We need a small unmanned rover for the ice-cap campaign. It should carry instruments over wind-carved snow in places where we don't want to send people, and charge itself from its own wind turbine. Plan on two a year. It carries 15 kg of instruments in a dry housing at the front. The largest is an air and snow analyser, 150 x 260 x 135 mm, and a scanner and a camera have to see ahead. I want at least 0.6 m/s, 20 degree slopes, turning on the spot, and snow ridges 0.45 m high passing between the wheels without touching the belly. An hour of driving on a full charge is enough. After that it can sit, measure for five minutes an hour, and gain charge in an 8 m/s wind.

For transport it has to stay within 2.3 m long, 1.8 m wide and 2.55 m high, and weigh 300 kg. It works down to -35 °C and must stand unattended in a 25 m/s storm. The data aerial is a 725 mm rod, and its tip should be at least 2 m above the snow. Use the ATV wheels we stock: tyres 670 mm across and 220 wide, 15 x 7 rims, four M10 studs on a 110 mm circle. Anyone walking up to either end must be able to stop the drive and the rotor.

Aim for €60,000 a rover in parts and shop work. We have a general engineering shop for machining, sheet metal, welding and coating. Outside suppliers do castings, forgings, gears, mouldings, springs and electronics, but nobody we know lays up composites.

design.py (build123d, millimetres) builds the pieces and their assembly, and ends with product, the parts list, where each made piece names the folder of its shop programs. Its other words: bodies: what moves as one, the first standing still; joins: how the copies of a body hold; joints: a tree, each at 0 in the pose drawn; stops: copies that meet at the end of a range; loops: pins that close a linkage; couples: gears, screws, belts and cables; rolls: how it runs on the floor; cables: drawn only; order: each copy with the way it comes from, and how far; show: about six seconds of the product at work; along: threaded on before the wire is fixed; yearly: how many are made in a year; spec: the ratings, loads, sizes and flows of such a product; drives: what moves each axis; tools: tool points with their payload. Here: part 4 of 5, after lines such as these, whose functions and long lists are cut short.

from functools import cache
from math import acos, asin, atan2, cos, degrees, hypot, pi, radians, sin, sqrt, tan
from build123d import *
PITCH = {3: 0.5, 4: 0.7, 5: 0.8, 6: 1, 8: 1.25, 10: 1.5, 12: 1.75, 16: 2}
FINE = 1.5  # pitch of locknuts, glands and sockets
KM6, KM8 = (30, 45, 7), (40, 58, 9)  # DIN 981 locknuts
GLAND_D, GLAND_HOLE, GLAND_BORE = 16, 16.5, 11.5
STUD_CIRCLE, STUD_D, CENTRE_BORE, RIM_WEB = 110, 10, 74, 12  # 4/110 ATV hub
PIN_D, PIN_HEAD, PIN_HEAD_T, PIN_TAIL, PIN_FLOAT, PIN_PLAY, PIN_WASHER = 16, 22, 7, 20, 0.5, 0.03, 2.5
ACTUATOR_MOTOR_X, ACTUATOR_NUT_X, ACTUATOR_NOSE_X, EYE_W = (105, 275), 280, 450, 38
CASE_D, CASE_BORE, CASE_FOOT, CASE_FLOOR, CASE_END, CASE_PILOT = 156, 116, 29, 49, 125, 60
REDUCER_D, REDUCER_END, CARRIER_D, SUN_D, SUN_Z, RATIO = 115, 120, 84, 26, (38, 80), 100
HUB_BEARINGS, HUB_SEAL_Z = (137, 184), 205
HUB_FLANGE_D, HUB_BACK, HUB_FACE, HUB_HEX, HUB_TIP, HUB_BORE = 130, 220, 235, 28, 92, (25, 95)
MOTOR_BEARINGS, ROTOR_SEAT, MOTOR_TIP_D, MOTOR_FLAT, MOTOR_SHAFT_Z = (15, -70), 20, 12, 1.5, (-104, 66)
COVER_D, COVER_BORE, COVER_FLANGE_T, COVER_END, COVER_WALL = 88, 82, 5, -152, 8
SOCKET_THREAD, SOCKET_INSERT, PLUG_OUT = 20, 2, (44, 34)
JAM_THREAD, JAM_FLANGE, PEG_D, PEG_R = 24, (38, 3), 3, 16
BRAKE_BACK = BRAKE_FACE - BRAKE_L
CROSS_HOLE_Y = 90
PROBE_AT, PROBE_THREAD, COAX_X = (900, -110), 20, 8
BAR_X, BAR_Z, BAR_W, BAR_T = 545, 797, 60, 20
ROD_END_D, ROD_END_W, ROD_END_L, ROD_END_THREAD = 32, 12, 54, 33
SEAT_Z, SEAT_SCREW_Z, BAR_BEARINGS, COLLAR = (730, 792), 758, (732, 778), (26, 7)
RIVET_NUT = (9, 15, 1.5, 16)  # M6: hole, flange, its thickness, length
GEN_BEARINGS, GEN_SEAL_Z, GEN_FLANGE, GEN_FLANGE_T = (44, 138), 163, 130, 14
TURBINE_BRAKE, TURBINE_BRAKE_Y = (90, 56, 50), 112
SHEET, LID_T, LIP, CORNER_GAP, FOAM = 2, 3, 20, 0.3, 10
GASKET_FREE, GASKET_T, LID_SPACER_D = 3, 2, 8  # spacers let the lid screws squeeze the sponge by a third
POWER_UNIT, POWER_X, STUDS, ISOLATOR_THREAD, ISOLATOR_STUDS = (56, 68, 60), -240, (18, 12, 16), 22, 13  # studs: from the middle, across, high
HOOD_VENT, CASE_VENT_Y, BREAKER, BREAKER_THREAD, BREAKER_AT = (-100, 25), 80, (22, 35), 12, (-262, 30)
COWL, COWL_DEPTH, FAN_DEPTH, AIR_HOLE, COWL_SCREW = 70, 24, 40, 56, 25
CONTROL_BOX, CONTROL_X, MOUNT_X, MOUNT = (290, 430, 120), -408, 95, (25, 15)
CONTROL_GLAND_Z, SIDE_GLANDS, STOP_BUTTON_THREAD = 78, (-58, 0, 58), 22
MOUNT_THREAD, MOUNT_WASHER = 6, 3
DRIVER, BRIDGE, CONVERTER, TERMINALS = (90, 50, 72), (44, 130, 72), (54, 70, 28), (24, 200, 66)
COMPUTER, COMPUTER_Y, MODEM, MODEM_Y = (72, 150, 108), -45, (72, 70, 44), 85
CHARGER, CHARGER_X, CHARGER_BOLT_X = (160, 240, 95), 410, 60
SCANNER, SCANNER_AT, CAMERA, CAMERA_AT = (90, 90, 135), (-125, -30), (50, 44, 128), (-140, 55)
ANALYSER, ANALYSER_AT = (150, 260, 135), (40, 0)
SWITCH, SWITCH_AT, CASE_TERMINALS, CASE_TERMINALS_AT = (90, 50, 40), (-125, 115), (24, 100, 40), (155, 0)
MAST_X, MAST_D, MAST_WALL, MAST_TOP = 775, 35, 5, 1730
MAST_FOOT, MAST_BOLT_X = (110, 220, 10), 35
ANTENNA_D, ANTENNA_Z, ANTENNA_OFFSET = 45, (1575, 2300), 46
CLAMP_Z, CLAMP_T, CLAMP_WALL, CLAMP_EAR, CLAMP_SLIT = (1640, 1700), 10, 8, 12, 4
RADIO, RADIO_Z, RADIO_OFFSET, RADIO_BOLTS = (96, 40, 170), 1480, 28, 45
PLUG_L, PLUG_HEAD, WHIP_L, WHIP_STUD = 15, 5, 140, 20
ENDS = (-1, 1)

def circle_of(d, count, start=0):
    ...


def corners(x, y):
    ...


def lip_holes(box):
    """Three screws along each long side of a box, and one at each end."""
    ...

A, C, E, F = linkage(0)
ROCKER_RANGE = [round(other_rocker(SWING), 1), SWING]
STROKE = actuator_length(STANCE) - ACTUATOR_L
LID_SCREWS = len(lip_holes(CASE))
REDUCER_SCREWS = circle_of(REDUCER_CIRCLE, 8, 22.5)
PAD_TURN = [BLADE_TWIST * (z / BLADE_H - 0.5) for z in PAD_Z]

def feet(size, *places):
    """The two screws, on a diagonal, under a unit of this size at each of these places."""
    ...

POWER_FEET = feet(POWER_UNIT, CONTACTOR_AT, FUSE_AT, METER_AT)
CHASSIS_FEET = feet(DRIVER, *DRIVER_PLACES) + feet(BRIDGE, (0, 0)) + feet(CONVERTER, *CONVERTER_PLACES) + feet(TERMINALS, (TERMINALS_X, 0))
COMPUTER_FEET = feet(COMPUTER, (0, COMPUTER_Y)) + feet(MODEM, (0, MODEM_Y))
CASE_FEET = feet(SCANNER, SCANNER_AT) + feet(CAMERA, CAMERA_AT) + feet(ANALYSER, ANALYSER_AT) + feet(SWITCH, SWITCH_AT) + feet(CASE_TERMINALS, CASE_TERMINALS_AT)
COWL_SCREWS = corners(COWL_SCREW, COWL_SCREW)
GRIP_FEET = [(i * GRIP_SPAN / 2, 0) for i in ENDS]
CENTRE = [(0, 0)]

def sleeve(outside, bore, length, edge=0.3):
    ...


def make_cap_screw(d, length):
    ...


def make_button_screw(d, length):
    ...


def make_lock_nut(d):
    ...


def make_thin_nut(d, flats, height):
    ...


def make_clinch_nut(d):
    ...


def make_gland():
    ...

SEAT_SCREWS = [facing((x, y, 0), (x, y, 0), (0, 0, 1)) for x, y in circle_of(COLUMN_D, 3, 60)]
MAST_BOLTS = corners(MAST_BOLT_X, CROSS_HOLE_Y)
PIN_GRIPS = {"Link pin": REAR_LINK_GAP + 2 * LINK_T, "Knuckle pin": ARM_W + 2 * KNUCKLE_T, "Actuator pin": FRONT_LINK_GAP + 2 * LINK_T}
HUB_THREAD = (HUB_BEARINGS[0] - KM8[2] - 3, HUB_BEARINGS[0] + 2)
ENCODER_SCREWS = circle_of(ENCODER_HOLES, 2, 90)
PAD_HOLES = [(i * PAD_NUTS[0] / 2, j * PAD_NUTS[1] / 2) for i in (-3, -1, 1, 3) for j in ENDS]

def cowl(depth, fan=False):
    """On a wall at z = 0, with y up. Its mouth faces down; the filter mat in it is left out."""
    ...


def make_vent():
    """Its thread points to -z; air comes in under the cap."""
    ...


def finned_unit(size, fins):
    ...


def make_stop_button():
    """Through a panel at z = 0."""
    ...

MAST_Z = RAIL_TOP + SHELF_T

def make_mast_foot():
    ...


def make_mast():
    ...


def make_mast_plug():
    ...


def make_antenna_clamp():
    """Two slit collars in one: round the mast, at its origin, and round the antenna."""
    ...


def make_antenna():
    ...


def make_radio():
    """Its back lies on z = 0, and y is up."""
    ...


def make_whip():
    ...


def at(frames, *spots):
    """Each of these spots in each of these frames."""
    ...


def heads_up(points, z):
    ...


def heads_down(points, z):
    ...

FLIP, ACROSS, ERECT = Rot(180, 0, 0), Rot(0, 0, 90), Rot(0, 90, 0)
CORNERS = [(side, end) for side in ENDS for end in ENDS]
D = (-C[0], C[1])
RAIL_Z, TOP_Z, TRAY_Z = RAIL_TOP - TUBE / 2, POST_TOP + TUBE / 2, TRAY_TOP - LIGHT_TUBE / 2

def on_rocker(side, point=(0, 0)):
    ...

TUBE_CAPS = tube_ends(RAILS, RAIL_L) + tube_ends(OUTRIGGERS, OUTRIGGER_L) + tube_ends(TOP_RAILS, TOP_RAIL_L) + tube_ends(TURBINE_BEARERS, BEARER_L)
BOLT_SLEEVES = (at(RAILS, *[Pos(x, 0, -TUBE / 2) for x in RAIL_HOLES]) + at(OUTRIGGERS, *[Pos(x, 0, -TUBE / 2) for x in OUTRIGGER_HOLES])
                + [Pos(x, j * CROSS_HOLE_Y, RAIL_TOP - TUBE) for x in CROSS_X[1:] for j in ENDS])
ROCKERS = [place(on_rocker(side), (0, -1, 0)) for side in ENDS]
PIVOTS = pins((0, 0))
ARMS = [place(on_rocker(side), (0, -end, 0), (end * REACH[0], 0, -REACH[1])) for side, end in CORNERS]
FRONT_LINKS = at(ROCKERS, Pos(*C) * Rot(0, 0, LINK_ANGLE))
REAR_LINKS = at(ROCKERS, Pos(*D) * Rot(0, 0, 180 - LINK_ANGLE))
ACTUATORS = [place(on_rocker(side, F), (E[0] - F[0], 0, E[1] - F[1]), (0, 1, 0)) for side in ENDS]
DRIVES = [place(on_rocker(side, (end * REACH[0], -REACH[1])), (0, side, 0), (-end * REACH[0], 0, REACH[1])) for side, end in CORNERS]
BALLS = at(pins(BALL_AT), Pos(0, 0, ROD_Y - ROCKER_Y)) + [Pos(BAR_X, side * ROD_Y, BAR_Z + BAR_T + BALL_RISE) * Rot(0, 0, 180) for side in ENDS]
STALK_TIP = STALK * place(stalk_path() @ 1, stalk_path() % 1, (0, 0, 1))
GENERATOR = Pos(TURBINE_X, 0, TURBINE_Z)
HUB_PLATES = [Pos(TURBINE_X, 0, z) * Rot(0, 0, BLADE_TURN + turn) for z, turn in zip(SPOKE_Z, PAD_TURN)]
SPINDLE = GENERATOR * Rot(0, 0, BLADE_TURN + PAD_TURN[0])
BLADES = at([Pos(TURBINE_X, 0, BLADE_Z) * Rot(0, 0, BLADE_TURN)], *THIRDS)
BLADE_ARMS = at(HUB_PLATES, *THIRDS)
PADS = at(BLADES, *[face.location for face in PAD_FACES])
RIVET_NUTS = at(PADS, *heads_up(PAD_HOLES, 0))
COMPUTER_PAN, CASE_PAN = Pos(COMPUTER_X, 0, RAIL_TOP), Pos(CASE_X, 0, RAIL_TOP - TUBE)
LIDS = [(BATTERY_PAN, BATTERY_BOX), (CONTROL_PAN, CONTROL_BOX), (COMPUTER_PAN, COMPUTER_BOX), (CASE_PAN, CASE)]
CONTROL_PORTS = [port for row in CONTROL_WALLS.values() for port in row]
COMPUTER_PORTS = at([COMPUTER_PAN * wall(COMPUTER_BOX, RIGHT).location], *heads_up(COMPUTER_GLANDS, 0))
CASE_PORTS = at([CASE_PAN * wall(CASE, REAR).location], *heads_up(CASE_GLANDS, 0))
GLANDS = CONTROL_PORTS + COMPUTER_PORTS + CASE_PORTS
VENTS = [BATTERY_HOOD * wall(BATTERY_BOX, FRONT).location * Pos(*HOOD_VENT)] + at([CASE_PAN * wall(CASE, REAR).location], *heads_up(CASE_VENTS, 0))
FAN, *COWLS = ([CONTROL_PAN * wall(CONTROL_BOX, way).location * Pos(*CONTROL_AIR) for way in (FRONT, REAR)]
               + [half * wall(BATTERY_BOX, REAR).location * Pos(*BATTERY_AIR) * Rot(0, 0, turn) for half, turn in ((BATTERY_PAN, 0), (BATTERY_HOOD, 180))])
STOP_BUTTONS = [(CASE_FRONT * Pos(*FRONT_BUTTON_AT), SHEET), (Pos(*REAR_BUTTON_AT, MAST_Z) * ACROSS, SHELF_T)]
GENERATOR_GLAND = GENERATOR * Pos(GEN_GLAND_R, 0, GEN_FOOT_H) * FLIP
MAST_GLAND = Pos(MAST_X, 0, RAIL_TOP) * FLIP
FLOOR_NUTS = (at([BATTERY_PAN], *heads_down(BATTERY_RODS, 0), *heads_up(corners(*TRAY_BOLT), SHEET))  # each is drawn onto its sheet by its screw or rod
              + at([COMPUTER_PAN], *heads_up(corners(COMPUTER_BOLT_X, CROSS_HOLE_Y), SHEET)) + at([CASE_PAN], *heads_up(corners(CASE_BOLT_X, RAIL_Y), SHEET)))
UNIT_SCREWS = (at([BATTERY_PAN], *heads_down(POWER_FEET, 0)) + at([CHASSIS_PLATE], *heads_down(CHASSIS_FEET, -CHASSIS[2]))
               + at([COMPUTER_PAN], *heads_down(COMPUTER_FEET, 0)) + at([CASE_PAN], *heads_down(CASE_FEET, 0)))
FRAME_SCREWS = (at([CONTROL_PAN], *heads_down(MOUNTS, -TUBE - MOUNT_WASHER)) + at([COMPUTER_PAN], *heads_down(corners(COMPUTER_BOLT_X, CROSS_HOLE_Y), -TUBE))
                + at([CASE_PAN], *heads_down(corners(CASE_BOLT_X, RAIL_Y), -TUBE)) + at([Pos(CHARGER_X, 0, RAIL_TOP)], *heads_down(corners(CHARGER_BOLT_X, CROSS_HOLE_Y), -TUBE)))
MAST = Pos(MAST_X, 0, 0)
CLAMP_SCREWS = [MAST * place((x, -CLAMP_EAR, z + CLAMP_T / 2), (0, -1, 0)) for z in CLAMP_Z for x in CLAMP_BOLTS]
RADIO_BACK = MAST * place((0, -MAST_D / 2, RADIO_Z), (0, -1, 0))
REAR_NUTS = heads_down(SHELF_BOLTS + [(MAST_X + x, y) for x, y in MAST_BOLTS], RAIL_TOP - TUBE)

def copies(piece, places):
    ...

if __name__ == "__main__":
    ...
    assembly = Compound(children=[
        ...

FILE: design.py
        CASE_PAN * Pos(*SWITCH_AT, SHEET) * finned_unit(SWITCH, 0),  # Ethernet switch-1
        CASE_PAN * Pos(*CASE_TERMINALS_AT, SHEET) * finned_unit(CASE_TERMINALS, 0),  # Case terminals-1

        *copies(make_clinch_nut(5), [spot for frame, box in LIDS for spot in at([frame], *heads_down(lip_holes(box), box[2] - SHEET))]),  # Lip nut
        *copies(sleeve(LID_SPACER_D, 5.3, GASKET_T, 0.1), [spot for frame, box in LIDS[:3] for spot in at([frame], *heads_up(lip_holes(box), box[2]))]),  # Lid spacer
        *copies(make_button_screw(5, 12), [spot for (frame, box), t in zip(LIDS, (SHEET, LID_T, LID_T)) for spot in at([frame], *heads_up(lip_holes(box), box[2] + GASKET_T + t))]),  # Lid screw
        *copies(make_clinch_nut(6), FLOOR_NUTS),  # Floor nut
        *copies(make_button_screw(4, 10), UNIT_SCREWS),  # Unit screw
        *copies(make_button_screw(6, 50), FRAME_SCREWS),  # Frame screw
        *copies(make_gland(), GLANDS + [MAST_GLAND, GENERATOR_GLAND]),  # Gland
        *copies(make_thin_nut(GLAND_D, 20, 5), at(GLANDS, Pos(0, 0, -SHEET) * FLIP) + [Pos(MAST_X, 0, MAST_Z)]),  # Gland nut
        *copies(make_vent(), VENTS),  # Vent
        *copies(make_thin_nut(GLAND_D, 20, 5), at(VENTS, Pos(0, 0, -SHEET) * FLIP)),  # Vent nut
        *copies(cowl(COWL_DEPTH), COWLS),  # Cowl
        *copies(make_button_screw(4, 10), at([FAN] + COWLS, *heads_down(COWL_SCREWS, -SHEET))),  # Cowl screw
        *copies(make_stop_button(), [frame for frame, _ in STOP_BUTTONS]),  # Stop button
        *copies(make_thin_nut(STOP_BUTTON_THREAD, 28, 6), [frame * Pos(0, 0, -panel) * FLIP for frame, panel in STOP_BUTTONS]),  # Button nut

        Pos(MAST_X, 0, MAST_Z) * make_mast_foot(),  # Mast foot-1
        Pos(MAST_X, 0, MAST_Z) * make_mast(),  # Mast-1
        *copies(make_cap_screw(6, 65), at([MAST], *heads_up(MAST_BOLTS, MAST_Z + MAST_FOOT[2]))),  # Mast screw
        Pos(MAST_X, 0, MAST_TOP) * make_mast_plug(),  # Mast plug-1
        Pos(MAST_X, 0, MAST_TOP + PLUG_HEAD) * make_whip(),  # Whip-1
        *copies(make_antenna_clamp(), [Pos(MAST_X, 0, z) for z in CLAMP_Z]),  # Antenna clamp
        *copies(make_cap_screw(5, 25), CLAMP_SCREWS),  # Clamp screw
        *copies(make_lock_nut(6), REAR_NUTS),  # Nut
        Pos(MAST_X + ANTENNA_OFFSET, 0, ANTENNA_Z[0]) * make_antenna(),  # Antenna-1
        RADIO_BACK * make_radio(),  # Radio-1
        *copies(make_cap_screw(6, 45), at([RADIO_BACK], *heads_down([(0, -RADIO_BOLTS), (0, RADIO_BOLTS)], -MAST_D))),  # Radio screw
    ])


# ================================================================ the product
def made(material, finish, *names):
    return {name: {"folder": name.lower().replace(" ", "_"), "material": material, "finish": finish} for name in names}


def standard(size, *names):
    return {name: {"bought": size, "finish": "stainless steel"} for name in names}


def bought(name, finish, material, grams, threads=()):
    return {"bought": name, "finish": finish, "material": material, "grams": grams, **({"threads": list(threads)} if threads else {})}


def thread(d, start, end, male=False, pitch=None):
    return {"male": male, "d": d, "pitch": pitch or PITCH[d], "from": list(start), "to": list(end)}


def tapped(points, d, z0, z1):
    return [thread(d, (x, y, z0), (x, y, z1)) for x, y in points]


def electrical(name, finish, grams, size):
    return bought(name, finish, ALUMINIUM, grams, tapped(feet(size, (0, 0)), 4, 0, 10))


def bearing(piece, name, grams):
    return {f"{piece} inner": bought(name, "steel", STEEL, round(0.35 * grams)), f"{piece} outer": bought(name, "steel", STEEL, round(0.65 * grams))}


def fine_nut(name, d, height, grams, material="PA6"):
    return bought(name, "black plastic" if material == "PA6" else "steel", material, grams, [thread(d, (0, 0, 0), (0, 0, height), pitch=FINE)])


ALUMINIUM, FOLDING, STEEL, BLACK = "aluminium 6061-T6", "aluminium 5052-H32", "steel", "black paint"
MOTOR = "frameless brushless motor 48 V 800 W, 2000 rpm, 3.8 N m, with Hall sensors"
REDUCER = "planetary reducer 100:1, size 115, 300 N m rated, 480 N m peak, greased for -50 C"
BRAKE = "spring-applied brake 24 V 12 W, 4 N m, with two release screws"
ACTUATOR = "linear actuator 24 V, 9 kN, 18 kN static, self-locking, stroke 100, with adjustable limit switches and potentiometer, for -40 C"
WHEEL = "ATV wheel 15x7 4/110 with tyre 26x9-15"
ALTERNATOR = "frameless permanent-magnet generator, three-phase 48 V 200 W at 200 rpm"
ROD_END = "rod end M12, ISO 12240-4 series K"
SOCKET_STUB = [thread(SOCKET_THREAD, (0, 0, 0), (0, 0, -COVER_WALL), True, FINE)]

PIECES = {
    **made(ALUMINIUM, BLACK, "Rail", "Outrigger", "Cross tube", "Post", "Top rail", "Turbine bearer", "Hanger", "Tray rail", "Tray rung", "Pivot beam", "Beam flange", "Column bearer", "Column", "Sensor stalk",
           "Arm tube", "Hub ring", "Front knuckle", "Rear knuckle", "Arm bulkhead", "Knuckle web", "Actuator lug", "Turbine base", "Bolt sleeve", "Base sleeve", "Tray sleeve", "End rung", "Tray ledge", "Tray stop", "Tow eye", "Stop plate"),
    **made(ALUMINIUM, "#1d1d20 anodised", "Rocker hub", "Rocker sleeve", "Rocker cap", "Upright", "Bar seat", "Balance rod", "Motor housing", "End shield", "Motor cover", "Front link spacer", "Rear link spacer"),
    **made(ALUMINIUM, "#a3281f paint", "Front link", "Rear link"),
    **made(ALUMINIUM, "#34363c paint", "Balance bar"),
    **made(ALUMINIUM, "aluminium", "Gear case", "Hub nose", "Battery clamp", "Chassis plate", "Mast foot", "Mast", "Mast plug", "Antenna clamp", "Bearing retainer", "Magnet holder"),
    **made("aluminium 6063-T6", "#a50f1a paint", "Blade shoe"),
    **made(ALUMINIUM, "#77787a paint", "Generator housing", "Generator cover"),
    **made(FOLDING, BLACK, "Battery pan", "Battery hood", "Control pan", "Control lid"),
    **made(FOLDING, "#34363c paint", "Shelf"),
    **made(FOLDING, "#7a4618 paint", "Computer pan", "Computer lid"),
    **made(FOLDING, "#b5261c paint", "Case pan"),
    **made(FOLDING, "aluminium", "Blade arm", "Battery cradle"),
    **made("alloy steel 42CrMo4", "zinc steel", "Pivot shaft", "Hub shaft", "Generator shaft", "Link pin", "Knuckle pin", "Actuator pin", "Stop pin", "Bar axle"),  # bar bought hardened and tempered
    **made("steel C45", "steel", "Motor shaft", "Pivot spacer", "Hub spacer", "Bar spacer"),
    **made("stainless steel 303", "stainless steel", "Bar collar", "Ball spacer"),
    **made("stainless steel 304", "stainless steel", "Rotor tube", "Lower hub plate", "Upper hub plate"),
    **made("phosphor bronze", "bronze", "Pivot bush", "Knuckle bush", "Slider half"),
    **made("PA6", "#a50f1a plastic", "Blade"),
    **made("HDPE", "#dc4630 plastic", "Case lid"),
    **made("acrylic", "clear", "Window pane"),
    **made("foam", "black rubber", "Battery gasket", "Control gasket", "Computer gasket", "Case gasket"),  # closed-cell EPDM sponge
    **made("acetal (POM)", "black plastic", "Thrust washer"),
    **made("foam", "dark grey foam", "Battery mat", "Battery side foam", "Battery end foam", "Battery rear foam", "Control mat", "Control side foam", "Control front foam", "Control rear foam"),
    **made("FR4", "green", "Encoder board", "Management board"),

    "Rim": {**bought(WHEEL, "aluminium", "aluminium A356", 5000), "inside": BLACK},
    "Tyre": bought(WHEEL, "black rubber", "rubber NR", 7500),
    "Centre cap": bought("wheel centre cap 74", "black plastic", "ABS", 30),
    "Actuator case": bought(ACTUATOR, BLACK, ALUMINIUM, 4600),
    "Actuator rod": bought(ACTUATOR, "stainless steel", "stainless steel 304", 1000),
    "Motor stator": bought(MOTOR, "copper", "copper", 1150),  # this and the generator's: windings on laminated iron
    "Motor rotor": bought(MOTOR, "steel", STEEL, 550),
    "Reducer case": bought(REDUCER, "blackened steel", STEEL, 2100, tapped(REDUCER_SCREWS, 8, CASE_FLOOR, CASE_FLOOR + 17)),
    "Reducer carrier": bought(REDUCER, "steel", STEEL, 1200),
    "Reducer sun": bought(REDUCER, "steel", STEEL, 150),
    "Brake body": bought(BRAKE, "zinc steel", STEEL, 480, tapped(ENCODER_SCREWS, 3, BRAKE_BACK, BRAKE_BACK + 11)),
    "Brake disc": bought(BRAKE, "steel", STEEL, 70),
    "Generator stator": bought(ALTERNATOR, "copper", "copper", 6000),
    "Generator rotor": bought(ALTERNATOR, "steel", STEEL, 3000),
    **bearing("Root bearing", "double-row ball bearing 3208-2RS C3", 570),  # drawn with one row
    **bearing("Pivot bearing", "ball bearing 6008-2RS C4", 190),
    **bearing("Hub bearing", "ball bearing 6208-2RS C4", 370),
    **bearing("Neck bearing", "ball bearing 6208-2Z C4", 370),
    **bearing("Foot bearing", "ball bearing 6206-2Z C4", 200),
    **bearing("Motor bearing", "ball bearing 6002-2Z C4", 30),
    **bearing("Bar bearing", "ball bearing 6004-2RS C4", 70),
    **dict.fromkeys(["Hub seal", "Generator seal"], bought("radial shaft seal 50x80x8", "black rubber", "silicone", 35)),
    **dict.fromkeys(["Pivot locknut", "Hub locknut"], fine_nut("locknut KM8 M40x1.5", KM8[0], KM8[2], 85, STEEL)),
    "Generator key": bought("parallel key DIN 6885 A 10x8x28", "steel", STEEL, 16),
    "Generator locknut": fine_nut("locknut KM6 M30x1.5", KM6[0], KM6[2], 45, STEEL),
    "Rod end": bought(ROD_END, "zinc steel", STEEL, 70, [thread(12, (ROD_END_L - ROD_END_THREAD, 0, 0), (ROD_END_L, 0, 0), True)]),
    "Rod end ball": bought(ROD_END, "steel", STEEL, 22),
    **dict.fromkeys(["Link bush", "Eye bush"], bought("flanged dry bush 16x18x9", "bronze", "phosphor bronze", 5)),
    "Stop buffer": bought("polyurethane bush 28x40x28, 70 Shore D", "black rubber", "TPU", 22),
    "Rubber mount": bought("rubber mount 25x15, M6 female 6 deep at both ends", "black rubber", STEEL, 20,  # rubber between two tapped steel plates
                           tapped(CENTRE, 6, 0, MOUNT_THREAD) + tapped(CENTRE, 6, MOUNT[1], MOUNT[1] - MOUNT_THREAD)),
    "Mount washer": bought("thick washer DIN 7349 6.4x17x3", "stainless steel", "stainless steel 304", 4.6),
    "Rivet nut": bought("slotted rivet nut M6 for plastics, spreads to 22", "stainless steel", "stainless steel 304", 5, tapped(CENTRE, 6, RIVET_NUT[2], -RIVET_NUT[3])),
    "Board spacer": bought("spacer 6x3.2x10", "white plastic", "PA6", 0.3),
    **dict.fromkeys(["Case grip", "Tray grip"], bought("bow handle 140, M6", BLACK, ALUMINIUM, 60, tapped(GRIP_FEET, 6, 0, 13))),
    "Hub socket": bought("jam-nut circular socket M23 IP67, 4 power and 15 signal poles, 30 A", "nickel", "brass C360", 80, [thread(JAM_THREAD, (0, 0, -COVER_WALL), (0, 0, 5.5), True, FINE)]),
    "Jam nut": bought("jam nut M24x1.5", "nickel", "brass C360", 12, [thread(JAM_THREAD, (0, 0, 0), (0, 0, 5), pitch=FINE)]),
    "House socket": bought("circular socket M23 IP67, 4 power and 13 signal poles, 30 A", "nickel", "brass C360", 60, SOCKET_STUB),
    **dict.fromkeys(["Hub plug", "House plug"], bought("keyed angled plug M23 IP67, 30 A", "nickel", "brass C360", 130)),
    "Power socket": bought("keyed single-pole power socket IP67, 200 A", "black plastic", "PA6-GF30", 45, SOCKET_STUB),
    "Power plug": bought("keyed single-pole angled power plug IP67, 200 A", "black plastic", "PA6-GF30", 60),
    "House breaker": bought("push-to-reset circuit breaker 20 A 58 V, sealed and ignition-protected", "black plastic", "PA6-GF30", 35, [thread(BREAKER_THREAD, (0, 0, -SHEET), (0, 0, 9), True, 1)]),
    "Breaker nut": bought("panel nut M12x1", "nickel", "brass C360", 3, [thread(BREAKER_THREAD, (0, 0, 0), (0, 0, 4), pitch=1)]),
    "Thermistor": bought("stick-on thermistor 10 k", "black plastic", "PA6", 3),
    "Cowl": bought("vent cowl 70x70 with snow filter, 10 cm2 free", "black plastic", "PA6", 35, tapped(COWL_SCREWS, 4, 0, 10)),
    "Fan": bought("filter fan 12 V 2.5 W, 20 m3/h, with finger guard, in a cowl 70x70", "black plastic", "PA6", 110, tapped(COWL_SCREWS, 4, 0, 10)),
    "Vent": bought("membrane vent plug M16x1.5 IP67", "black plastic", "PA6", 4, [thread(GLAND_D, (0, 0, 0), (0, 0, -8), True, FINE)]),
    "Tube cap": bought("ribbed tube insert 40x40x3", "black plastic", "HDPE", 8),
    "Tray cap": bought("ribbed tube insert 30x30x2", "black plastic", "HDPE", 5),
    "Lid spacer": bought("spacer 8x5.3x2", "stainless steel", "stainless steel 304", 0.5),
    "Case spacer": bought("spacer 8x5.3x22", "stainless steel", "stainless steel 304", 5),
    "Case washer": bought("wide washer 5.3x20x1.5", "stainless steel", "stainless steel 304", 3.5),
    "Motor spring": bought("wave washer for bearing 6002, 2.5 free and 1 fitted", "blackened steel", STEEL, 1),
    "Neck spring": bought("wave washer for bearing 6208, 4 free and 1.5 fitted", "blackened steel", STEEL, 4),
    "Hub heater": bought("silicone band heater 48 V 80 W with thermostat and thermal fuse", "#b04a2a rubber", "silicone", 70),
    "Hub jacket": bought("closed-cell pipe insulation 108x9", "black foam", "foam", 20),
    "Battery heater": bought("silicone heater mat 48 V 60 W with thermostat and thermal fuse", "#b04a2a rubber", "silicone", 300),
    "Control heater": bought("silicone heater mat 48 V 25 W with thermostat and thermal fuse", "#b04a2a rubber", "silicone", 90),
    "Battery": bought("spiral-wound sealed lead battery 12 V 36 Ah", "dark grey plastic", "PP", 12500),  # lead cells in a PP case
    "Contactor": electrical("sealed main contactor 48 V 200 A, coil 12 V", "black plastic", 400, POWER_UNIT),
    "Main fuse": electrical("enclosed fuse 250 A 58 V in its holder", "black plastic", 130, POWER_UNIT),
    "Power meter": electrical("power meter with shunt 200 A, RS-485", "grey plastic", 150, POWER_UNIT),
    "Isolator": bought("battery isolating circuit breaker 48 V 175 A, sealed and ignition-protected", "red plastic", "PA6-GF30", 220, [thread(ISOLATOR_THREAD, (0, 0, -SHEET), (0, 0, 12), True, FINE)]),
    "Stop button": bought("emergency stop button 22 mm IP67, two break contacts", "red plastic", "PA6", 70, [thread(STOP_BUTTON_THREAD, (0, 0, 0), (0, 0, -14), True, FINE)]),
    **dict.fromkeys(["Isolator nut", "Button nut"], fine_nut("panel nut M22x1.5", ISOLATOR_THREAD, 6, 3)),
    **dict.fromkeys(["Probe nut", "Socket nut", "Antenna nut"], fine_nut("panel nut M20x1.5", SOCKET_THREAD, 6, 3)),
    **dict.fromkeys(["Gland nut", "Vent nut"], fine_nut("gland locknut M16x1.5", GLAND_D, 5, 1)),
    "Gland": {"bought": "GLAND M16", "finish": "black plastic"},
    "Motor driver": electrical("brushless motor driver 48 V, 20 A rated, 40 A peak, CAN, with brake and heater outputs", "aluminium", 350, DRIVER),
    "Actuator bridge": electrical("double H-bridge driver 48 V to 24 V, 2 x 20 A, CAN", "aluminium", 260, BRIDGE),
    "Converter 24 V": electrical("DC converter 48 V to 24 V, 5 A", "aluminium", 170, CONVERTER),
    "Converter 12 V": electrical("DC converter 48 V to 12 V, 10 A", "aluminium", 170, CONVERTER),
    "Terminal block": electrical("terminal block 200 A with a fuse in each branch", "grey plastic", 350, TERMINALS),
    "Computer": electrical("fanless computer 12 V 15 W, for -40 C", "dark grey paint", 1000, COMPUTER),
    "Satellite modem": electrical("satellite modem 12 V 7 W, for -40 C", "grey paint", 350, MODEM),
    "Charge controller": bought("wind and solar hybrid charge controller 48 V 300 W, IP65, with dump load and a 20 A load output that cuts off at 46 V, for -40 C", BLACK, ALUMINIUM, 2600,
                                tapped(corners(CHARGER_BOLT_X, CROSS_HOLE_Y), 6, 0, 14)),
    "Turbine brake": electrical("self-powered shorting brake for a three-phase wind generator, 30 A, IP67, with over-speed trip and stop loop, for -40 C", BLACK, 450, TURBINE_BRAKE),
    "Positioning antenna": bought("active GNSS antenna, M20 stud, IP67", "black plastic", "ASA", 90, [thread(PROBE_THREAD, (0, 0, 0), (0, 0, -12), True, FINE)]),
    "Ethernet switch": electrical("Ethernet switch 12 V 2 W that feeds its ports, for -40 C", "grey paint", 200, SWITCH),
    "Case terminals": electrical("terminal strip 10 A, ten poles", "grey plastic", 80, CASE_TERMINALS),
    "Inertial unit": bought("inertial and satellite positioning sensor 12 V 4 W, IP67, for -40 C", "#7d8494 paint", ALUMINIUM, 800),
    "Laser scanner": electrical("laser scanner 12 V 8 W, for -40 C", "dark grey paint", 900, SCANNER),
    "Camera": electrical("camera 12 V 3 W, for -40 C", BLACK, 300, CAMERA),
    "Analyser": electrical("air and snow analyser 12 V 20 W, with its own cells, for -40 C", "grey paint", 3500, ANALYSER),
    "Snow probe": bought("snow temperature and height sensor 12 V, IP67", "black plastic", "PA6", 350, [thread(PROBE_THREAD, (0, 0, 0), (0, 0, 12), True, FINE)]),
    "Weather sensor": bought("light and air temperature sensor, IP67", "black plastic", "PA6", 25),
    "Radio": bought("outdoor radio 12 V 6 W, IP67, for -40 C", "white plastic", "ASA", 450, tapped([(0, -RADIO_BOLTS), (0, RADIO_BOLTS)], 6, 0, 14)),
    "Antenna": bought("rod antenna 2.4 GHz in a glass-fibre tube", "#d8d8dc plastic", "ASA", 550),
    "Whip": bought("satellite whip antenna, M8 stud", "black plastic", "ASA", 70, [thread(8, (0, 0, 0), (0, 0, -WHIP_STUD), True)]),
    **standard("MAGNET 6x3", "Encoder magnet"),
    **standard("ISO4762 M3x16", "Board screw"), **standard("ISO4762 M3x20", "Encoder screw"),
    **standard("ISO4762 M4x10", "Inertial screw"), **standard("ISO4762 M4x25", "Cover screw"), **standard("ISO4762 M4x40", "Brake screw"),
    **standard("ISO4762 M5x16", "Cap screw", "Retainer screw"), **standard("ISO4762 M5x20", "Motor screw"), **standard("ISO4762 M5x25", "Slider screw", "Clamp screw"),
    **standard("ISO4762 M6x20", "Blade screw"), **standard("ISO4762 M6x25", "Arm screw", "Nose screw", "Generator screw"), **standard("ISO4762 M6x45", "Radio screw"),
    **standard("ISO4762 M6x55", "Shelf screw"), **standard("ISO4762 M6x65", "Mast screw"),
    **standard("ISO4762 M8x20", "Rotor screw"), **standard("ISO4762 M8x25", "Reducer screw", "Shoe screw"), **standard("ISO4762 M8x50", "Base screw"), **standard("ISO4762 M8x85", "Drive screw"),
    **standard("ISO4762 M10x25", "Pivot screw", "Stop screw"), **standard("ISO4762 M10x30", "Foot screw"), **standard("ISO4762 M12x55", "Upright bolt"), **standard("ISO4762 M12x60", "Bar bolt"),
    **standard("ISO7380 M4x10", "Unit screw", "Cowl screw"), **standard("ISO7380 M4x16", "Turbine brake screw"), **standard("ISO7380 M5x12", "Lid screw", "Seat screw"), **standard("ISO7380 M5x16", "Pane screw"),
    **standard("ISO7380 M5x30", "Case screw"), **standard("ISO7380 M6x8", "Chassis screw", "Release plug"), **standard("ISO7380 M6x12", "Grip screw"),
    **standard("ISO7380 M6x20", "Front link screw", "Rear link screw"), **standard("ISO7380 M6x40", "Tray screw"), **standard("ISO7380 M6x45", "Ledge screw"), **standard("ISO7380 M6x50", "Frame screw"),
    **standard("ROD M6x210", "Battery rod"), **standard("ROD M10x35", "Wheel stud"), **standard("DIN1587 M10", "Wheel nut"),
    **standard("ISO7040 M5", "Pane nut"), **standard("ISO7040 M6", "Nut", "Battery nut", "Arm nut", "Ledge nut"), **standard("ISO7040 M8", "Shoe nut"),
    **standard("ISO7040 M12", "Pin nut", "Ball nut"), **standard("ISO7040 M16", "Axle nut"),
    **standard("ISO4035 M12", "Rod nut"), **standard("ISO7089 M12", "Pin washer"), **standard("CLINCH M5", "Lip nut"), **standard("CLINCH M6", "Floor nut"),
}
PIECES["Hub shaft"]["threads"] = tapped(circle_of(STUD_CIRCLE, 4, 45), STUD_D, HUB_FACE, HUB_BACK) + [thread(KM8[0], (0, 0, HUB_THREAD[0]), (0, 0, HUB_THREAD[1]), True, FINE)]
for name, grip in PIN_GRIPS.items():
    PIECES[name]["threads"] = [thread(12, (0, 0, -grip - PIN_FLOAT - PIN_WASHER), (0, 0, -grip - PIN_FLOAT - PIN_TAIL), True)]


def of(piece, *numbers):
    return [f"{piece}-{number}" for number in numbers]


def first(piece, count):
    return of(piece, *range(1, count + 1))


def share(k, piece, each=1):
    """The copies of a piece that belong to side or corner k."""
    return of(piece, *range(k * each + 1, (k + 1) * each + 1))


def numbered(piece, counts):
    """Runs of a piece's copies, so many in each."""
    return [of(piece, *range(sum(counts[:k]) + 1, sum(counts[:k + 1]) + 1)) for k in range(len(counts))]


def one(k, *pieces):
    return [f"{piece}-{k + 1}" for piece in pieces]


def way(frame, x=0, y=0, z=0):
    plane = Plane(frame)
    return [round(v, 6) for v in plane.x_dir * x + plane.y_dir * y + plane.z_dir * z]


def spot(frame, x=0, y=0, z=0):
    return [round(v, 3) for v in (frame * Pos(x, y, z)).position]


def put(names, source=None, travel=60):
    return {"put": [names] if isinstance(names, str) else names, **({"from": list(source), "travel": travel} if source else {})}


def steer(names, *moves):
    """Puts pieces in by several straight moves, given from their place outward."""
    return {**put(names), "path": [list(move) for move in moves]}


def group(name, steps, source=None, travel=60, moves=()):
    return [{"group": name, "steps": steps}, steer("@" + name, *moves) if moves else put("@" + name, source, travel)]


def hinge(name, on, moves, point, axis, **more):
    return {"name": name, "type": "hinge", "on": on, "moves": moves, "at": list(point), "axis": list(axis), **more}


SIDE_NAMES = ("left", "right")
CORNER_NAMES = [f"{side} {end}" for side in SIDE_NAMES for end in ("front", "rear")]
ABOVE, BELOW, AHEAD, BEHIND, Y_AXIS = (0, 0, 1), (0, 0, -1), (-1, 0, 0), (1, 0, 0), (0, 1, 0)
BODIES, JOINS, JOINTS, LOOPS, COUPLES, STOPS, MOTORS, ORDER = {"body": []}, [], [], [], [], [], [], []


def join(how, piece, *others):
    JOINS.extend([piece, other, how] for other in others)


# ---------------------------------------------------------------- frame: TIG welds
for k in range(2):
    join("weld", *one(k, "Rail", "Outrigger"), *first("Cross tube", 7), *share(k, "Post", 2), *share(k, "Hanger", 2), "Pivot beam-1", "Column bearer-1")
    join("weld", *one(k, "Outrigger"), "Cross tube-8", *one(2 * k, "Tow eye"))
    join("weld", *one(k, "Rail"), *one(2 * k + 1, "Tow eye"))
    join("weld", *one(k, "Tray ledge", "Tray stop"), *of("Hanger", k + 1, k + 3))
    join("weld", *one(k, "Top rail"), *share(k, "Post", 2), *of("Cross tube", 9, 10), *first("Turbine bearer", 2))
    join("weld", *one(k, "Tray rail"), *first("Tray rung", 3), *first("End rung", 2), *share(4 + k, "Tray sleeve", 2))
    join("weld", *one(k, "Turbine bearer"), *share(k, "Base sleeve", 2))
    join("weld", f"Tray rung-{2 * k + 1}", *share(k, "Tray sleeve", 2))
    join("weld", *one(k, "End rung"), *of("Tray sleeve", k + 5, k + 7))
    join("weld", *one(2 * k, "Stop plate"), *one(k, "Beam flange"), *one(2 * k + 1, "Stop plate"))
    join("press", *one(k, "Tray rail"), *share(k, "Tray cap", 2))
    for n, tube in enumerate(one(k, "Rail", "Outrigger", "Top rail", "Turbine bearer")):
        join("press", tube, *share(2 * n + k, "Tube cap", 2))
for tube, sleeves in zip(first("Rail", 2) + first("Outrigger", 2) + first("Cross tube", 7)[1:], numbered("Bolt sleeve", [4, 4] + 8 * [2])):
    join("weld", tube, *sleeves)
join("weld", "Pivot beam-1", *first("Beam flange", 2))
join("weld", "Column-1", "Column bearer-1", "Sensor stalk-1")
join("weld", "Mast-1", "Mast foot-1")
join("weld", "Rotor tube-1", "Lower hub plate-1", "Upper hub plate-1")
ORDER += [
    put("Rail-1"), put(first("Cross tube", 7) + ["Column bearer-1"], ABOVE), put("Rail-2", Y_AXIS), put(first("Outrigger", 2), BELOW), put("Cross tube-8", BELOW),
    put(first("Bolt sleeve", len(BOLT_SLEEVES)), ABOVE, 90),
    *group("beam", [put("Pivot beam-1"), put("Beam flange-1", (0, -1, 0)), put("Beam flange-2", Y_AXIS),
                    *[put(f"Stop plate-{n + 1}", (0, ENDS[n // 2], 0)) for n in range(4)]], ABOVE, 200),
    put("Column-1", ABOVE), put("Sensor stalk-1", BEHIND), put(first("Post", 4), ABOVE), put(first("Top rail", 2), ABOVE), put(of("Cross tube", 9, 10), ABOVE), put(first("Turbine bearer", 2), ABOVE),
    put(first("Hanger", 4), BELOW), put(first("Tray ledge", 2), BELOW), put(first("Tray stop", 2), ABOVE), put(first("Tow eye", 4), BELOW), put(first("Base sleeve", 4), ABOVE, 45),
    *[steer(f"Tube cap-{n + 1}", way(end, z=16), (0, 0, -400 if spot(end)[2] < RAIL_Z else 400)) for n, end in enumerate(TUBE_CAPS)],
]

# ---------------------------------------------------------------- generator
join("glue", "Generator stator-1", "Generator housing-1")
join("press", "Generator housing-1", "Foot bearing outer-1")
join("press", "Generator cover-1", "Generator seal-1")
join("press", "Generator shaft-1", "Foot bearing inner-1", "Neck bearing inner-1")
join("glue", "Generator rotor-1", "Generator shaft-1")
ORDER += [
    put("Inertial unit-1", ABOVE, 220), put(first("Inertial screw", 2), ABOVE, 220),
    *group("generator", [
        put("Generator housing-1"), put(one(0, "Foot bearing outer", "Foot bearing inner"), ABOVE, 100), put("Bearing retainer-1", ABOVE, 100), put(first("Retainer screw", 4), ABOVE, 100),
        put("Generator stator-1", ABOVE, 80), put(f"Gland-{len(GLANDS) + 2}", BELOW),
        *group("generator head", [put("Generator cover-1"), put("Generator seal-1", ABOVE), put("Generator shaft-1", ABOVE, 140), put("Neck spring-1", BELOW, 130),
                                  put(one(0, "Neck bearing outer", "Neck bearing inner"), BELOW, 130), put("Generator key-1", way(SPINDLE, y=1), 15), put("Generator rotor-1", BELOW, 110)], ABOVE, 100),
        put(first("Generator screw", 6), ABOVE, 30), put("Generator locknut-1", BELOW),
        *group("turbine base", [put("Turbine base-1"), put("Turbine brake-1", BELOW), put(first("Turbine brake screw", 2), ABOVE, 20)], BELOW), put(first("Foot screw", 4), BELOW, 35)], ABOVE),
    steer(first("Base screw", 4), (0, 0, -110), (-500, 0, 0)),
]

# ---------------------------------------------------------------- boxes
for k, name in enumerate(("Battery pan-1", "Control pan-1", "Computer pan-1", "Case pan-1")):
    join("press", name, *share(k, "Lip nut", LID_SCREWS))
join("press", "Battery pan-1", *first("Floor nut", 8))
join("press", "Computer pan-1", *share(2, "Floor nut", 4))
join("press", "Case pan-1", *share(3, "Floor nut", 4))
join("glue", "Battery mat-1", "Battery pan-1", "Battery heater-1", *first("Battery side foam", 2), *one(0, "Battery end foam", "Battery rear foam"))
join("glue", "Thermistor-1", "Battery clamp-1")
join("glue", "Battery mat-2", "Battery hood-1")
join("glue", "Control pan-1", "Control mat-1", *first("Control side foam", 2), "Control front foam-1", "Control rear foam-1")
join("glue", "Control mat-2", "Control lid-1")
join("glue", "Control heater-1", "Control mat-1")
join("glue", "Weather sensor-1", "Sensor stalk-1")
join("glue", "Window pane-1", "Case pan-1")  # screwed, and only bedded in sealant
for button, panel in zip(first("Stop button", 2), ("Case pan-1", "Shelf-1")):
    join("glue", button, panel)  # held by its nut, and only bedded in sealant


def glands(ports):
    return [step for port in ports for n in [GLANDS.index(port) + 1] for step in (put(f"Gland-{n}", way(port, z=1), 15), put(f"Gland nut-{n}", way(port, z=-1), 12))]


def cowled(name, n):
    """The fan or a cowl from outside, and its screws from inside."""
    frame = ([FAN] + COWLS)[n]
    return [put(name, way(frame, z=1), 15), put(share(n, "Cowl screw", 4), way(frame, z=-1), 25)]

POWER_SCREWS, CHASSIS_SCREWS, COMPUTER_SCREWS, CASE_SCREWS = numbered("Unit screw", [len(POWER_FEET), len(CHASSIS_FEET), len(COMPUTER_FEET), len(CASE_FEET)])
ORDER += [
    *group("control box", [put("Control pan-1"), put(share(1, "Lip nut", LID_SCREWS), BELOW, 10), put(first("Control side foam", 2), ABOVE, 130), put(one(0, "Control front foam", "Control rear foam"), ABOVE, 130),
                           put("Control mat-1", ABOVE, 130), put("Control heater-1", ABOVE, 130), *glands(CONTROL_PORTS), *cowled("Fan-1", 0), *cowled("Cowl-1", 1)], ABOVE, 130),
    put(first("Rubber mount", 4), ABOVE, 130), put(first("Mount washer", 4), BELOW, 20), put(first("Frame screw", 4), BELOW, 55),
    *group("chassis", [put("Chassis plate-1"), put(first("Motor driver", 4) + one(0, "Terminal block", "Actuator bridge", "Converter 24 V", "Converter 12 V"), ABOVE),
                       put(CHASSIS_SCREWS, BELOW, 15), put(share(2, "Board spacer", 4), ABOVE), put("Management board-1", ABOVE), put(first("Board screw", 4), ABOVE, 20)], ABOVE, 130),
    put(first("Chassis screw", 4), ABOVE, 12), put("Control gasket-1", ABOVE), put(share(1, "Lid spacer", LID_SCREWS), ABOVE),
    *group("control lid", [put("Control lid-1"), put("Control mat-2", BELOW)], ABOVE),
    put(share(1, "Lid screw", LID_SCREWS), ABOVE, 15),
    *group("computer box", [put("Computer pan-1"), put(share(2, "Lip nut", LID_SCREWS), BELOW, 10), put(share(2, "Floor nut", 4), ABOVE, 10), *glands(COMPUTER_PORTS),
                            put(one(0, "Computer", "Satellite modem"), ABOVE, 170), put(COMPUTER_SCREWS, BELOW, 15), put("Computer gasket-1", ABOVE),
                            put(share(2, "Lid spacer", LID_SCREWS), ABOVE), put("Computer lid-1", ABOVE), put(share(2, "Lid screw", LID_SCREWS), ABOVE, 15)], moves=[(0, 0, 3), (0, 600, 0)]),
    put(share(1, "Frame screw", 4), BELOW, 55),
    *group("case", [put("Case pan-1"), put(share(3, "Lip nut", LID_SCREWS), BELOW, 10), put(share(3, "Floor nut", 4), ABOVE, 10), *glands(CASE_PORTS), put("Case grip-1", AHEAD), put(first("Grip screw", 2), BEHIND, 40),
                    put("Window pane-1", BEHIND), put(first("Pane screw", 4), AHEAD, 20), put(first("Pane nut", 4), BEHIND, 15), put("Stop button-1", AHEAD), put("Button nut-1", BEHIND, 45),
                    put(of("Vent", 2, 3), BEHIND, 15), put(of("Vent nut", 2, 3), AHEAD, 12), put(one(0, "Laser scanner", "Camera", "Analyser", "Ethernet switch", "Case terminals"), ABOVE, 170),
                    put(CASE_SCREWS, BELOW, 15)], ABOVE, 200),
    put(share(2, "Frame screw", 4), BELOW, 55), put("Case gasket-1", ABOVE), put(first("Case spacer", LID_SCREWS), ABOVE), put("Case lid-1", ABOVE),
    put(first("Case washer", LID_SCREWS), ABOVE, 10), put(first("Case screw", LID_SCREWS), ABOVE, 35),
    put("Charge controller-1", ABOVE, 120), put(share(3, "Frame screw", 4), BELOW, 55),
    put("Weather sensor-1", way(STALK_TIP, z=1), 20),
]

BATTERY_PLUGS, BATTERY_JACKS = first("Power plug", 2) + ["House plug-1"], first("Power socket", 2) + ["House socket-1"]
for plug, socket in zip(BATTERY_PLUGS, BATTERY_JACKS):
    join("press", plug, socket)  # latched
join("glue", "Battery pan-1", "Isolator-1", "House breaker-1", *BATTERY_JACKS)  # held by their nuts, and only bedded in sealant
ORDER += [
    *group("battery tray", [
        put("Tray rail-1"), put(first("Tray rung", 3) + first("End rung", 2), Y_AXIS), put("Tray rail-2", Y_AXIS), put(first("Tray sleeve", 8), ABOVE, 45),
        *[put(share(4 + k, "Tray sleeve", 2), (0, side, 0), 45) for k, side in enumerate(ENDS)], put(of("Tray cap", 1, 3), AHEAD), put(of("Tray cap", 2, 4), BEHIND),
        *[step for k, side in enumerate(ENDS) for step in (put(one(k, "Tray grip"), (0, side, 0), 20), put(share(2 + k, "Tray screw", 2), (0, -side, 0), 45))],
        *group("battery box", [
            put("Battery pan-1"), put(share(0, "Lip nut", LID_SCREWS), BELOW, 10), put(first("Floor nut", 4), BELOW, 10), put(share(1, "Floor nut", 4), ABOVE, 10), *cowled("Cowl-2", 2),
            put(BATTERY_JACKS, AHEAD, 15), put(first("Socket nut", 3), BEHIND, 12), put(one(0, "Isolator", "House breaker"), (0, -1, 0), 45), put(one(0, "Isolator nut", "Breaker nut"), Y_AXIS),
            put(one(0, "Contactor", "Main fuse", "Power meter"), ABOVE, 120), put(POWER_SCREWS, BELOW, 15),
            put("Battery mat-1", ABOVE, 120), put("Battery heater-1", ABOVE, 120), put(first("Battery rod", 4), ABOVE, 20), put("Battery cradle-1", ABOVE, 200), put(first("Battery nut", 4), ABOVE, 200),
            put(first("Battery", 4), ABOVE, 200), put(first("Battery clamp", 2), ABOVE), put("Thermistor-1", ABOVE), put(share(1, "Battery nut", 4), ABOVE, 20), put(first("Battery side foam", 2), ABOVE, 220),
            put(one(0, "Battery end foam", "Battery rear foam"), ABOVE, 220), put("Battery gasket-1", ABOVE, 130), put(share(0, "Lid spacer", LID_SCREWS), ABOVE, 130),
            *group("battery hood", [put("Battery hood-1"), put("Vent-1", AHEAD, 15), put("Vent nut-1", BEHIND, 12), *cowled("Cowl-3", 3), put("Battery mat-2", BELOW, 120)], ABOVE, 130),
            put(share(0, "Lid screw", LID_SCREWS), ABOVE, 15)], ABOVE),
        put(first("Tray screw", 4), BELOW, 45)], Y_AXIS, 750),
    put(first("Ledge screw", 4), BELOW, 50), *[steer(share(k, "Ledge nut", 2), (0, 0, 15), (0, 400 * side, 0)) for k, side in enumerate(ENDS)], steer(BATTERY_PLUGS, (-60, 0, 0), (0, 0, -250)),
]

# ---------------------------------------------------------------- rockers
for k, (side, name) in enumerate(zip(ENDS, SIDE_NAMES)):
    out, inward, near, far = (0, side, 0), (0, -side, 0), (0, -1, 0), Y_AXIS
    front, rear = 2 * k, 2 * k + 1
    pin_a, pin_d, pin_f, pin_c, pin_e = 3 * k, 3 * k + 1, 3 * k + 2, 6 + k, 8 + k
    pin_names = {pin_a: f"Link pin-{pin_a + 1}", pin_d: f"Link pin-{pin_d + 1}", pin_f: f"Link pin-{pin_f + 1}", pin_c: f"Knuckle pin-{k + 1}", pin_e: f"Actuator pin-{k + 1}"}
    pin = {n: [shank, *one(n, "Pin washer", "Pin nut")] for n, shank in pin_names.items()}
    BODIES[f"{name} upright"] = (one(k, "Upright", "Rocker hub", "Rocker sleeve", "Rocker cap", "Root bearing outer", "Pivot bearing outer", "Stop pin", "Stop buffer", "Rod end ball", "Ball spacer", "Upright bolt", "Ball nut")
                                 + share(k, "Cap screw", 6) + share(k, "Stop screw", 2) + share(k, "Thrust washer", 2))
    BODIES[f"{name} slider"] = share(k, "Slider half", 2) + share(k, "Slider screw", 2)
    BODIES[f"{name} front arm"] = share(k, "Front knuckle", 2) + one(k, "Arm bulkhead") + share(k, "Actuator lug", 2) + pin[pin_c] + pin[pin_f]
    BODIES[f"{name} rear arm"] = share(k, "Rear knuckle", 2) + one(k, "Knuckle web") + share(k, "Knuckle bush", 2)
    BODIES[f"{name} front link"] = share(k, "Front link", 2) + share(k, "Link bush", 4) + one(k, "Front link spacer") + share(k, "Front link screw", 2) + pin[pin_e]
    BODIES[f"{name} rear link"] = share(k, "Rear link", 2) + one(k, "Rear link spacer") + share(k, "Rear link screw", 2) + pin[pin_a] + pin[pin_d]
    BODIES[f"{name} actuator case"], BODIES[f"{name} actuator rod"] = one(k, "Actuator case"), one(k, "Actuator rod") + share(k, "Eye bush", 2)
    BODIES[f"{name} balance rod"] = one(k, "Balance rod") + of("Rod end", k + 1, k + 3) + of("Rod nut", k + 1, k + 3)
    join("weld", *one(front, "Arm tube", "Hub ring"), *share(k, "Front knuckle", 2), *one(k, "Arm bulkhead"), *share(k, "Actuator lug", 2))
    join("weld", *one(rear, "Arm tube", "Hub ring"), *share(k, "Rear knuckle", 2), *one(k, "Knuckle web"))
    join("weld", *one(k, "Arm bulkhead"), *share(k, "Front knuckle", 2))
    join("weld", *one(k, "Knuckle web"), *share(k, "Rear knuckle", 2))  # TIG fillets, 6 above and 8 below or as high as the knuckle stands, returned 12 round the web's corners
    join("press", *one(k, "Rocker hub", "Root bearing outer", "Pivot bearing outer"))
    join("press", *one(k, "Pivot shaft", "Root bearing inner", "Pivot bearing inner"))
    join("press", *one(k, "Actuator rod"), *share(k, "Eye bush", 2))
    join("glue", *one(k, "Stop buffer", "Stop pin"))
    for cheek in range(2):
        join("press", share(k, "Front knuckle", 2)[cheek], share(front, "Pivot bush", 2)[cheek])
        join("press", share(k, "Rear knuckle", 2)[cheek], share(rear, "Pivot bush", 2)[cheek], share(k, "Knuckle bush", 2)[cheek])
        join("press", share(k, "Front link", 2)[cheek], *share(k, "Link bush", 4)[cheek::2])
    JOINTS += [
        hinge(f"{name} rocker", "body", f"{name} upright", on_rocker(side), Y_AXIS, range=ROCKER_RANGE, holds_by="load"),  # the ground under its two wheels sets it
        hinge(f"{name} front arm", f"{name} upright", f"{name} front arm", on_rocker(side), near),
        hinge(f"{name} rear arm", f"{name} upright", f"{name} rear arm", on_rocker(side), far),
        {"name": f"{name} slider", "type": "slide", "on": f"{name} upright", "moves": f"{name} slider", "at": list(on_rocker(side, A)), "axis": list(ABOVE)},
        hinge(f"{name} rear link", f"{name} slider", f"{name} rear link", on_rocker(side, A), Y_AXIS),
        hinge(f"{name} front link", f"{name} rear link", f"{name} front link", on_rocker(side, A), Y_AXIS),
        hinge(f"{name} actuator eye", f"{name} front arm", f"{name} actuator case", on_rocker(side, F), Y_AXIS),
        {"name": f"{name} stance", "type": "slide", "on": f"{name} actuator case", "moves": f"{name} actuator rod", "at": spot(ACTUATORS[k], z=ACTUATOR_NOSE_X), "axis": way(ACTUATORS[k], z=1), "range": [0, round(STROKE, 1)]},
        {"name": f"{name} balance rod", "type": "ball", "on": f"{name} upright", "moves": f"{name} balance rod", "at": spot(BALLS[k]), "axis": list(BEHIND)},
    ]
    LOOPS += [{"between": [f"{name} {a}", f"{name} {b}"], "at": list(on_rocker(side, point)), "axis": list(Y_AXIS)}
              for a, b, point in (("front link", "front arm", C), ("rear link", "rear arm", D), ("actuator rod", "front link", E))]
    LOOPS.append({"between": [f"{name} balance rod", "balance bar"], "type": "ball", "at": spot(BALLS[k + 2]), "axis": list(ABOVE)})
    STOPS += [{"joint": f"{name} rocker", "at": end, "between": [f"Stop buffer-{k + 1}", f"Stop plate-{2 * k + 2}"]} for end in ROCKER_RANGE]
    MOTORS.append({"joint": f"{name} stance", "by": one(k, "Actuator case", "Actuator rod"), "rated": 9000, "peak": 9000, "speed": 12, "brake": True})

    def both_sides(names, frame, travel=30):
        return [put(names[0::2], way(frame, z=1), travel), put(names[1::2], way(frame, z=-1), travel)]

    def pinned(*numbers):
        return [put([pin[n][0] for n in numbers], out, 115), put([pin[n][1] for n in numbers], inward, 25), put([pin[n][2] for n in numbers], inward, 25)]

    def link(kind, frame, *more):
        plates = share(k, f"{kind} link", 2)
        return [put(one(k, f"{kind} link spacer")), *both_sides(plates, frame), *both_sides(share(k, f"{kind} link screw", 2), frame), *more]

    ORDER += [
        put(one(k, "Pivot shaft"), out), put(share(k, "Pivot screw", 4), out, 30),
        *group(f"{name} rocker", [
            put(one(k, "Upright")),
            *group(f"{name} rear arm", [put(one(rear, "Arm tube")), put(one(rear, "Hub ring"), way(ARMS[rear], 1)), put(share(k, "Rear knuckle", 2), way(ARMS[rear], -1), 100),
                                        put(one(k, "Knuckle web"), way(ARMS[rear], -1), 250), *both_sides(share(rear, "Pivot bush", 2), ARMS[rear]), *both_sides(share(k, "Knuckle bush", 2), ARMS[rear])], way(ARMS[rear], 1), 160),
            *group(f"{name} front arm", [put(one(front, "Arm tube")), put(one(front, "Hub ring"), way(ARMS[front], 1)), put(one(k, "Arm bulkhead"), way(ARMS[front], -1)),
                                         *both_sides(share(k, "Front knuckle", 2), ARMS[front]), *both_sides(share(k, "Actuator lug", 2), ARMS[front]), *both_sides(share(front, "Pivot bush", 2), ARMS[front])], way(ARMS[front], 1), 160),
            put(share(k, "Thrust washer", 2), BELOW, 250),
            *group(f"{name} rocker hub", [put(one(k, "Rocker hub")), put(one(k, "Root bearing outer", "Root bearing inner"), inward, 40), put(one(k, "Pivot spacer"), out, 100),
                                          put(one(k, "Pivot bearing outer", "Pivot bearing inner"), out, 30)], inward, 110),
            put(one(k, "Rocker sleeve"), out, 50), *both_sides(share(k, "Slider half", 2), ROCKERS[k]), *both_sides(share(k, "Slider screw", 2), ROCKERS[k]),
            put(one(k, "Stop pin"), inward), put(share(k, "Stop screw", 2), out, 30), put(one(k, "Stop buffer"), inward, 35),
            *group(f"{name} front link", link("Front", FRONT_LINKS[k], *both_sides(share(k, "Link bush", 4), FRONT_LINKS[k])), way(FRONT_LINKS[k], y=1), 160),
            *group(f"{name} rear link", link("Rear", REAR_LINKS[k]), way(REAR_LINKS[k], y=-1), 160), *pinned(pin_a, pin_c, pin_d),
            *group(f"{name} actuator", [put(one(k, "Actuator case", "Actuator rod")), *both_sides(share(k, "Eye bush", 2), PIVOTS[k])], way(ACTUATORS[k], y=1), 160),
            *pinned(pin_e, pin_f)], out, 150),
        put(one(k, "Pivot locknut"), out, 20), put(one(k, "Rocker cap"), out, 20), put(share(k, "Cap screw", 6), out, 20),
    ]

# ---------------------------------------------------------------- balance bar
BODIES["balance bar"] = (one(0, "Balance bar", "Bar axle", "Bar spacer", "Axle nut") + first("Bar collar", 2) + first("Bar bearing inner", 2) + first("Bar bolt", 2)
                         + of("Rod end ball", 3, 4) + of("Ball spacer", 3, 4) + of("Ball nut", 3, 4))
JOINTS.append(hinge("balance bar", "body", "balance bar", (BAR_X, 0, BAR_BEARINGS[1]), ABOVE))
join("press", "Bar seat-1", *first("Bar bearing outer", 2))
ORDER += [
    *group("balance bar", [put("Bar seat-1"), put(one(0, "Bar bearing outer", "Bar bearing inner"), BELOW, 20), put("Bar spacer-1", ABOVE), put(one(1, "Bar bearing outer", "Bar bearing inner"), ABOVE, 20),
                           put("Bar collar-2", ABOVE), put("Balance bar-1", ABOVE), put("Bar axle-1", ABOVE, 125), put("Bar collar-1", BELOW), put("Axle nut-1", BELOW)], ABOVE, 80),
    *[put(f"Seat screw-{k + 1}", tuple(face.z_dir), 15) for k, face in enumerate(SEAT_SCREWS)], put(of("Ball spacer", 3, 4), ABOVE),
]
for k, (side, name) in enumerate(zip(ENDS, SIDE_NAMES)):
    ORDER += [
        put(one(k, "Ball spacer"), (0, side, 0), 10),
        *group(f"{name} balance rod", [put(one(k, "Balance rod")), *[step for n, end in ((k, AHEAD), (k + 2, BEHIND))
                                       for step in group(f"rod end {n + 1}", [put(one(n, "Rod end", "Rod end ball")), put(one(n, "Rod nut"), [-v for v in end], 35)], end, 30)]], ABOVE),
        put(one(k, "Upright bolt"), (0, side, 0)), put(one(k, "Ball nut"), (0, -side, 0), 25), put(one(k, "Bar bolt"), ABOVE, 65), put(one(k + 2, "Ball nut"), BELOW, 25),
    ]

# ---------------------------------------------------------------- hub drives and wheels
for k, ((side, end), name) in enumerate(zip(CORNERS, CORNER_NAMES)):
    out, inward, centre = (0, side, 0), (0, -side, 0), spot(DRIVES[k], z=HUB_BEARINGS[1])
    BODIES[f"{name} arm"] += one(k, "Arm tube", "Hub ring", "Gear case", "Reducer case", "Hub nose", "Hub seal", "Hub heater", "Hub jacket", "Motor housing", "Motor stator", "End shield", "Motor spring", "Brake body",
                                 "Encoder board", "Motor cover", "Hub socket", "Jam nut", "Hub plug")
    for piece, each in (("Pivot bush", 2), ("Drive screw", 6), ("Reducer screw", 8), ("Nose screw", 6), ("Hub bearing outer", 2), ("Motor screw", 4), ("Motor bearing outer", 2), ("Brake screw", 3),
                        ("Board spacer", 2), ("Encoder screw", 2), ("Cover screw", 4), ("Release plug", 2)):
        BODIES[f"{name} arm"] += share(k, piece, each)
    BODIES[f"{name} wheel"] = (one(k, "Hub shaft", "Hub spacer", "Hub locknut", "Reducer carrier", "Rim", "Tyre", "Centre cap") + share(k, "Hub bearing inner", 2)
                               + share(k, "Wheel stud", 4) + share(k, "Wheel nut", 4))
    BODIES[f"{name} motor"] = one(k, "Motor shaft", "Motor rotor", "Reducer sun", "Brake disc", "Magnet holder", "Encoder magnet") + share(k, "Motor bearing inner", 2)
    join("press", *one(k, "Hub nose", "Hub seal"), *share(k, "Hub bearing outer", 2))
    join("press", *one(k, "Hub shaft"), *share(k, "Hub bearing inner", 2))
    join("press", *one(k, "Motor shaft", "Motor rotor"), *share(k, "Motor bearing inner", 2))
    join("press", *one(k, "Motor housing"), *one(2 * k, "Motor bearing outer"))
    join("press", *one(k, "Rim", "Centre cap"))  # its spring tabs click in
    join("press", *one(k, "Hub socket", "Hub plug"))  # held by its coupling nut
    join("glue", *one(k, "Motor housing", "Motor stator"))
    join("glue", *one(k, "Magnet holder", "Motor shaft", "Encoder magnet"))
    join("glue", *one(k, "Hub heater", "Motor housing", "Hub jacket"))
    JOINTS += [hinge(f"{name} wheel", f"{name} arm", f"{name} wheel", centre, (0, -1, 0)), hinge(f"{name} motor", f"{name} arm", f"{name} motor", spot(DRIVES[k], z=MOTOR_BEARINGS[0]), (0, -1, 0))]
    COUPLES.append({"follows": f"{name} motor", "drive": f"{name} wheel", "ratio": RATIO, "between": one(k, "Reducer sun", "Reducer carrier"), "unit": True})
    MOTORS.append({"joint": f"{name} wheel", "by": one(k, "Motor stator", "Motor rotor"), "rated": 300, "peak": 450, "speed": 120, "brake": True})
    ORDER += [
        *group(f"{name} drive", [
            put(one(k, "Gear case")), put(one(k, "Reducer case", "Reducer carrier", "Reducer sun"), out, 100), put(share(k, "Reducer screw", 8), inward, 35),
            *group(f"{name} motor", [
                put(one(k, "Motor housing")), put(one(2 * k, "Motor bearing outer", "Motor bearing inner"), inward, 100), put(one(k, "Motor stator"), inward, 80),
                *group(f"{name} armature", [put(one(k, "Motor shaft")), put(one(k, "Motor rotor"), inward, 115), put(one(2 * k + 1, "Motor bearing outer", "Motor bearing inner"), inward)], inward, 140),
                put(one(k, "Motor spring"), inward), put(one(k, "End shield"), inward),
                put(one(k, "Brake body", "Brake disc"), inward, 45), put(share(k, "Brake screw", 3), inward, 45), put(one(k, "Magnet holder"), inward, 20), put(one(k, "Encoder magnet"), inward, 10),
                put(share(k, "Board spacer", 2), inward, 10), put(one(k, "Encoder board"), inward, 10), put(share(k, "Encoder screw", 2), inward, 25),
                *group(f"{name} cover", [put(one(k, "Motor cover")), put(one(k, "Hub socket"), out, 100), put(one(k, "Jam nut"), inward, 20), put(share(k, "Release plug", 2), inward, 15)], inward),
                put(share(k, "Cover screw", 4), inward, 30)], inward),
            put(share(k, "Motor screw", 4), inward, 25), put(one(k, "Hub heater"), inward, 190), put(one(k, "Hub jacket"), inward, 190),
            *group(f"{name} hub", [
                put(one(k, "Hub nose")), put(one(2 * k + 1, "Hub bearing outer", "Hub bearing inner"), out, 40), put(one(k, "Hub seal"), out, 20), put(one(k, "Hub shaft"), out, 130),
                put(one(k, "Hub spacer"), inward, 100), put(one(2 * k, "Hub bearing outer", "Hub bearing inner"), inward, 70), put(one(k, "Hub locknut"), inward), put(share(k, "Wheel stud", 4), out, 20)], out),
            put(share(k, "Nose screw", 6), out, 30)], out, 220),
        steer(share(k, "Drive screw", 6), (0, -215 * side, 0), (500 * end, 0, 0)), put(one(k, "Hub plug"), inward, 20),
        put(one(k, "Rim", "Tyre"), out, 200), put(share(k, "Wheel nut", 4), out, 50), put(one(k, "Centre cap"), out, 30),
    ]

# ---------------------------------------------------------------- rotor and mast
BODIES["turbine"] = (one(0, "Generator shaft", "Generator rotor", "Generator key", "Generator locknut", "Foot bearing inner", "Neck bearing inner", "Lower hub plate", "Upper hub plate", "Rotor tube") + first("Rotor screw", 6)
                     + first("Blade arm", 6) + first("Arm screw", 24) + first("Arm nut", 24) + first("Blade", 3) + first("Rivet nut", len(RIVET_NUTS)) + first("Blade screw", len(RIVET_NUTS))
                     + first("Blade shoe", 6) + first("Shoe screw", 12) + first("Shoe nut", 12))
JOINTS.append(hinge("turbine", "body", "turbine", spot(GENERATOR, z=GEN_BEARINGS[1]), ABOVE))
join("glue", "Mast plug-1", "Mast-1")
for clamp in first("Antenna clamp", 2):
    join("clamp", clamp, "Mast-1", "Antenna-1")
ORDER += [
    *group("rotor tube", [put("Rotor tube-1"), put("Lower hub plate-1", BELOW), put("Upper hub plate-1", ABOVE)], ABOVE),
    *[steer(one(k, "Rotor screw"), (0, 0, 40), way(HUB_PLATES[0], x, y)) for k, (x, y) in enumerate(circle_of(1000, 6, 30))],
    *[step for k, arm in enumerate(BLADE_ARMS) for step in (put(one(k, "Blade arm"), way(arm, 1), 100), steer(share(k, "Arm screw", 4), (0, 0, 90), way(arm, 500)),
                                                           steer(share(k, "Arm nut", 4), (0, 0, -14), way(arm, 900)))],
]
for k in range(3):
    join("crimp", f"Blade-{k + 1}", *share(k, "Rivet nut", 2 * len(PAD_HOLES)))
    shoes = [put(share(n, piece, each), way(PADS[n], z=1), 25) for n in (2 * k, 2 * k + 1) for piece, each in (("Rivet nut", len(PAD_HOLES)), ("Blade shoe", 1), ("Blade screw", len(PAD_HOLES)))]
    ORDER += [*group(f"blade {k + 1}", [put(f"Blade-{k + 1}"), *shoes], way(BLADES[k] * Rot(0, 0, sum(PAD_TURN) / 2), 1), 100),
              put(share(k, "Shoe screw", 2) + share(k + 3, "Shoe screw", 2), ABOVE, 30), *[steer(share(n, "Shoe nut", 2), (0, 0, -16), way(BLADE_ARMS[n], y=900)) for n in (k, k + 3)]]
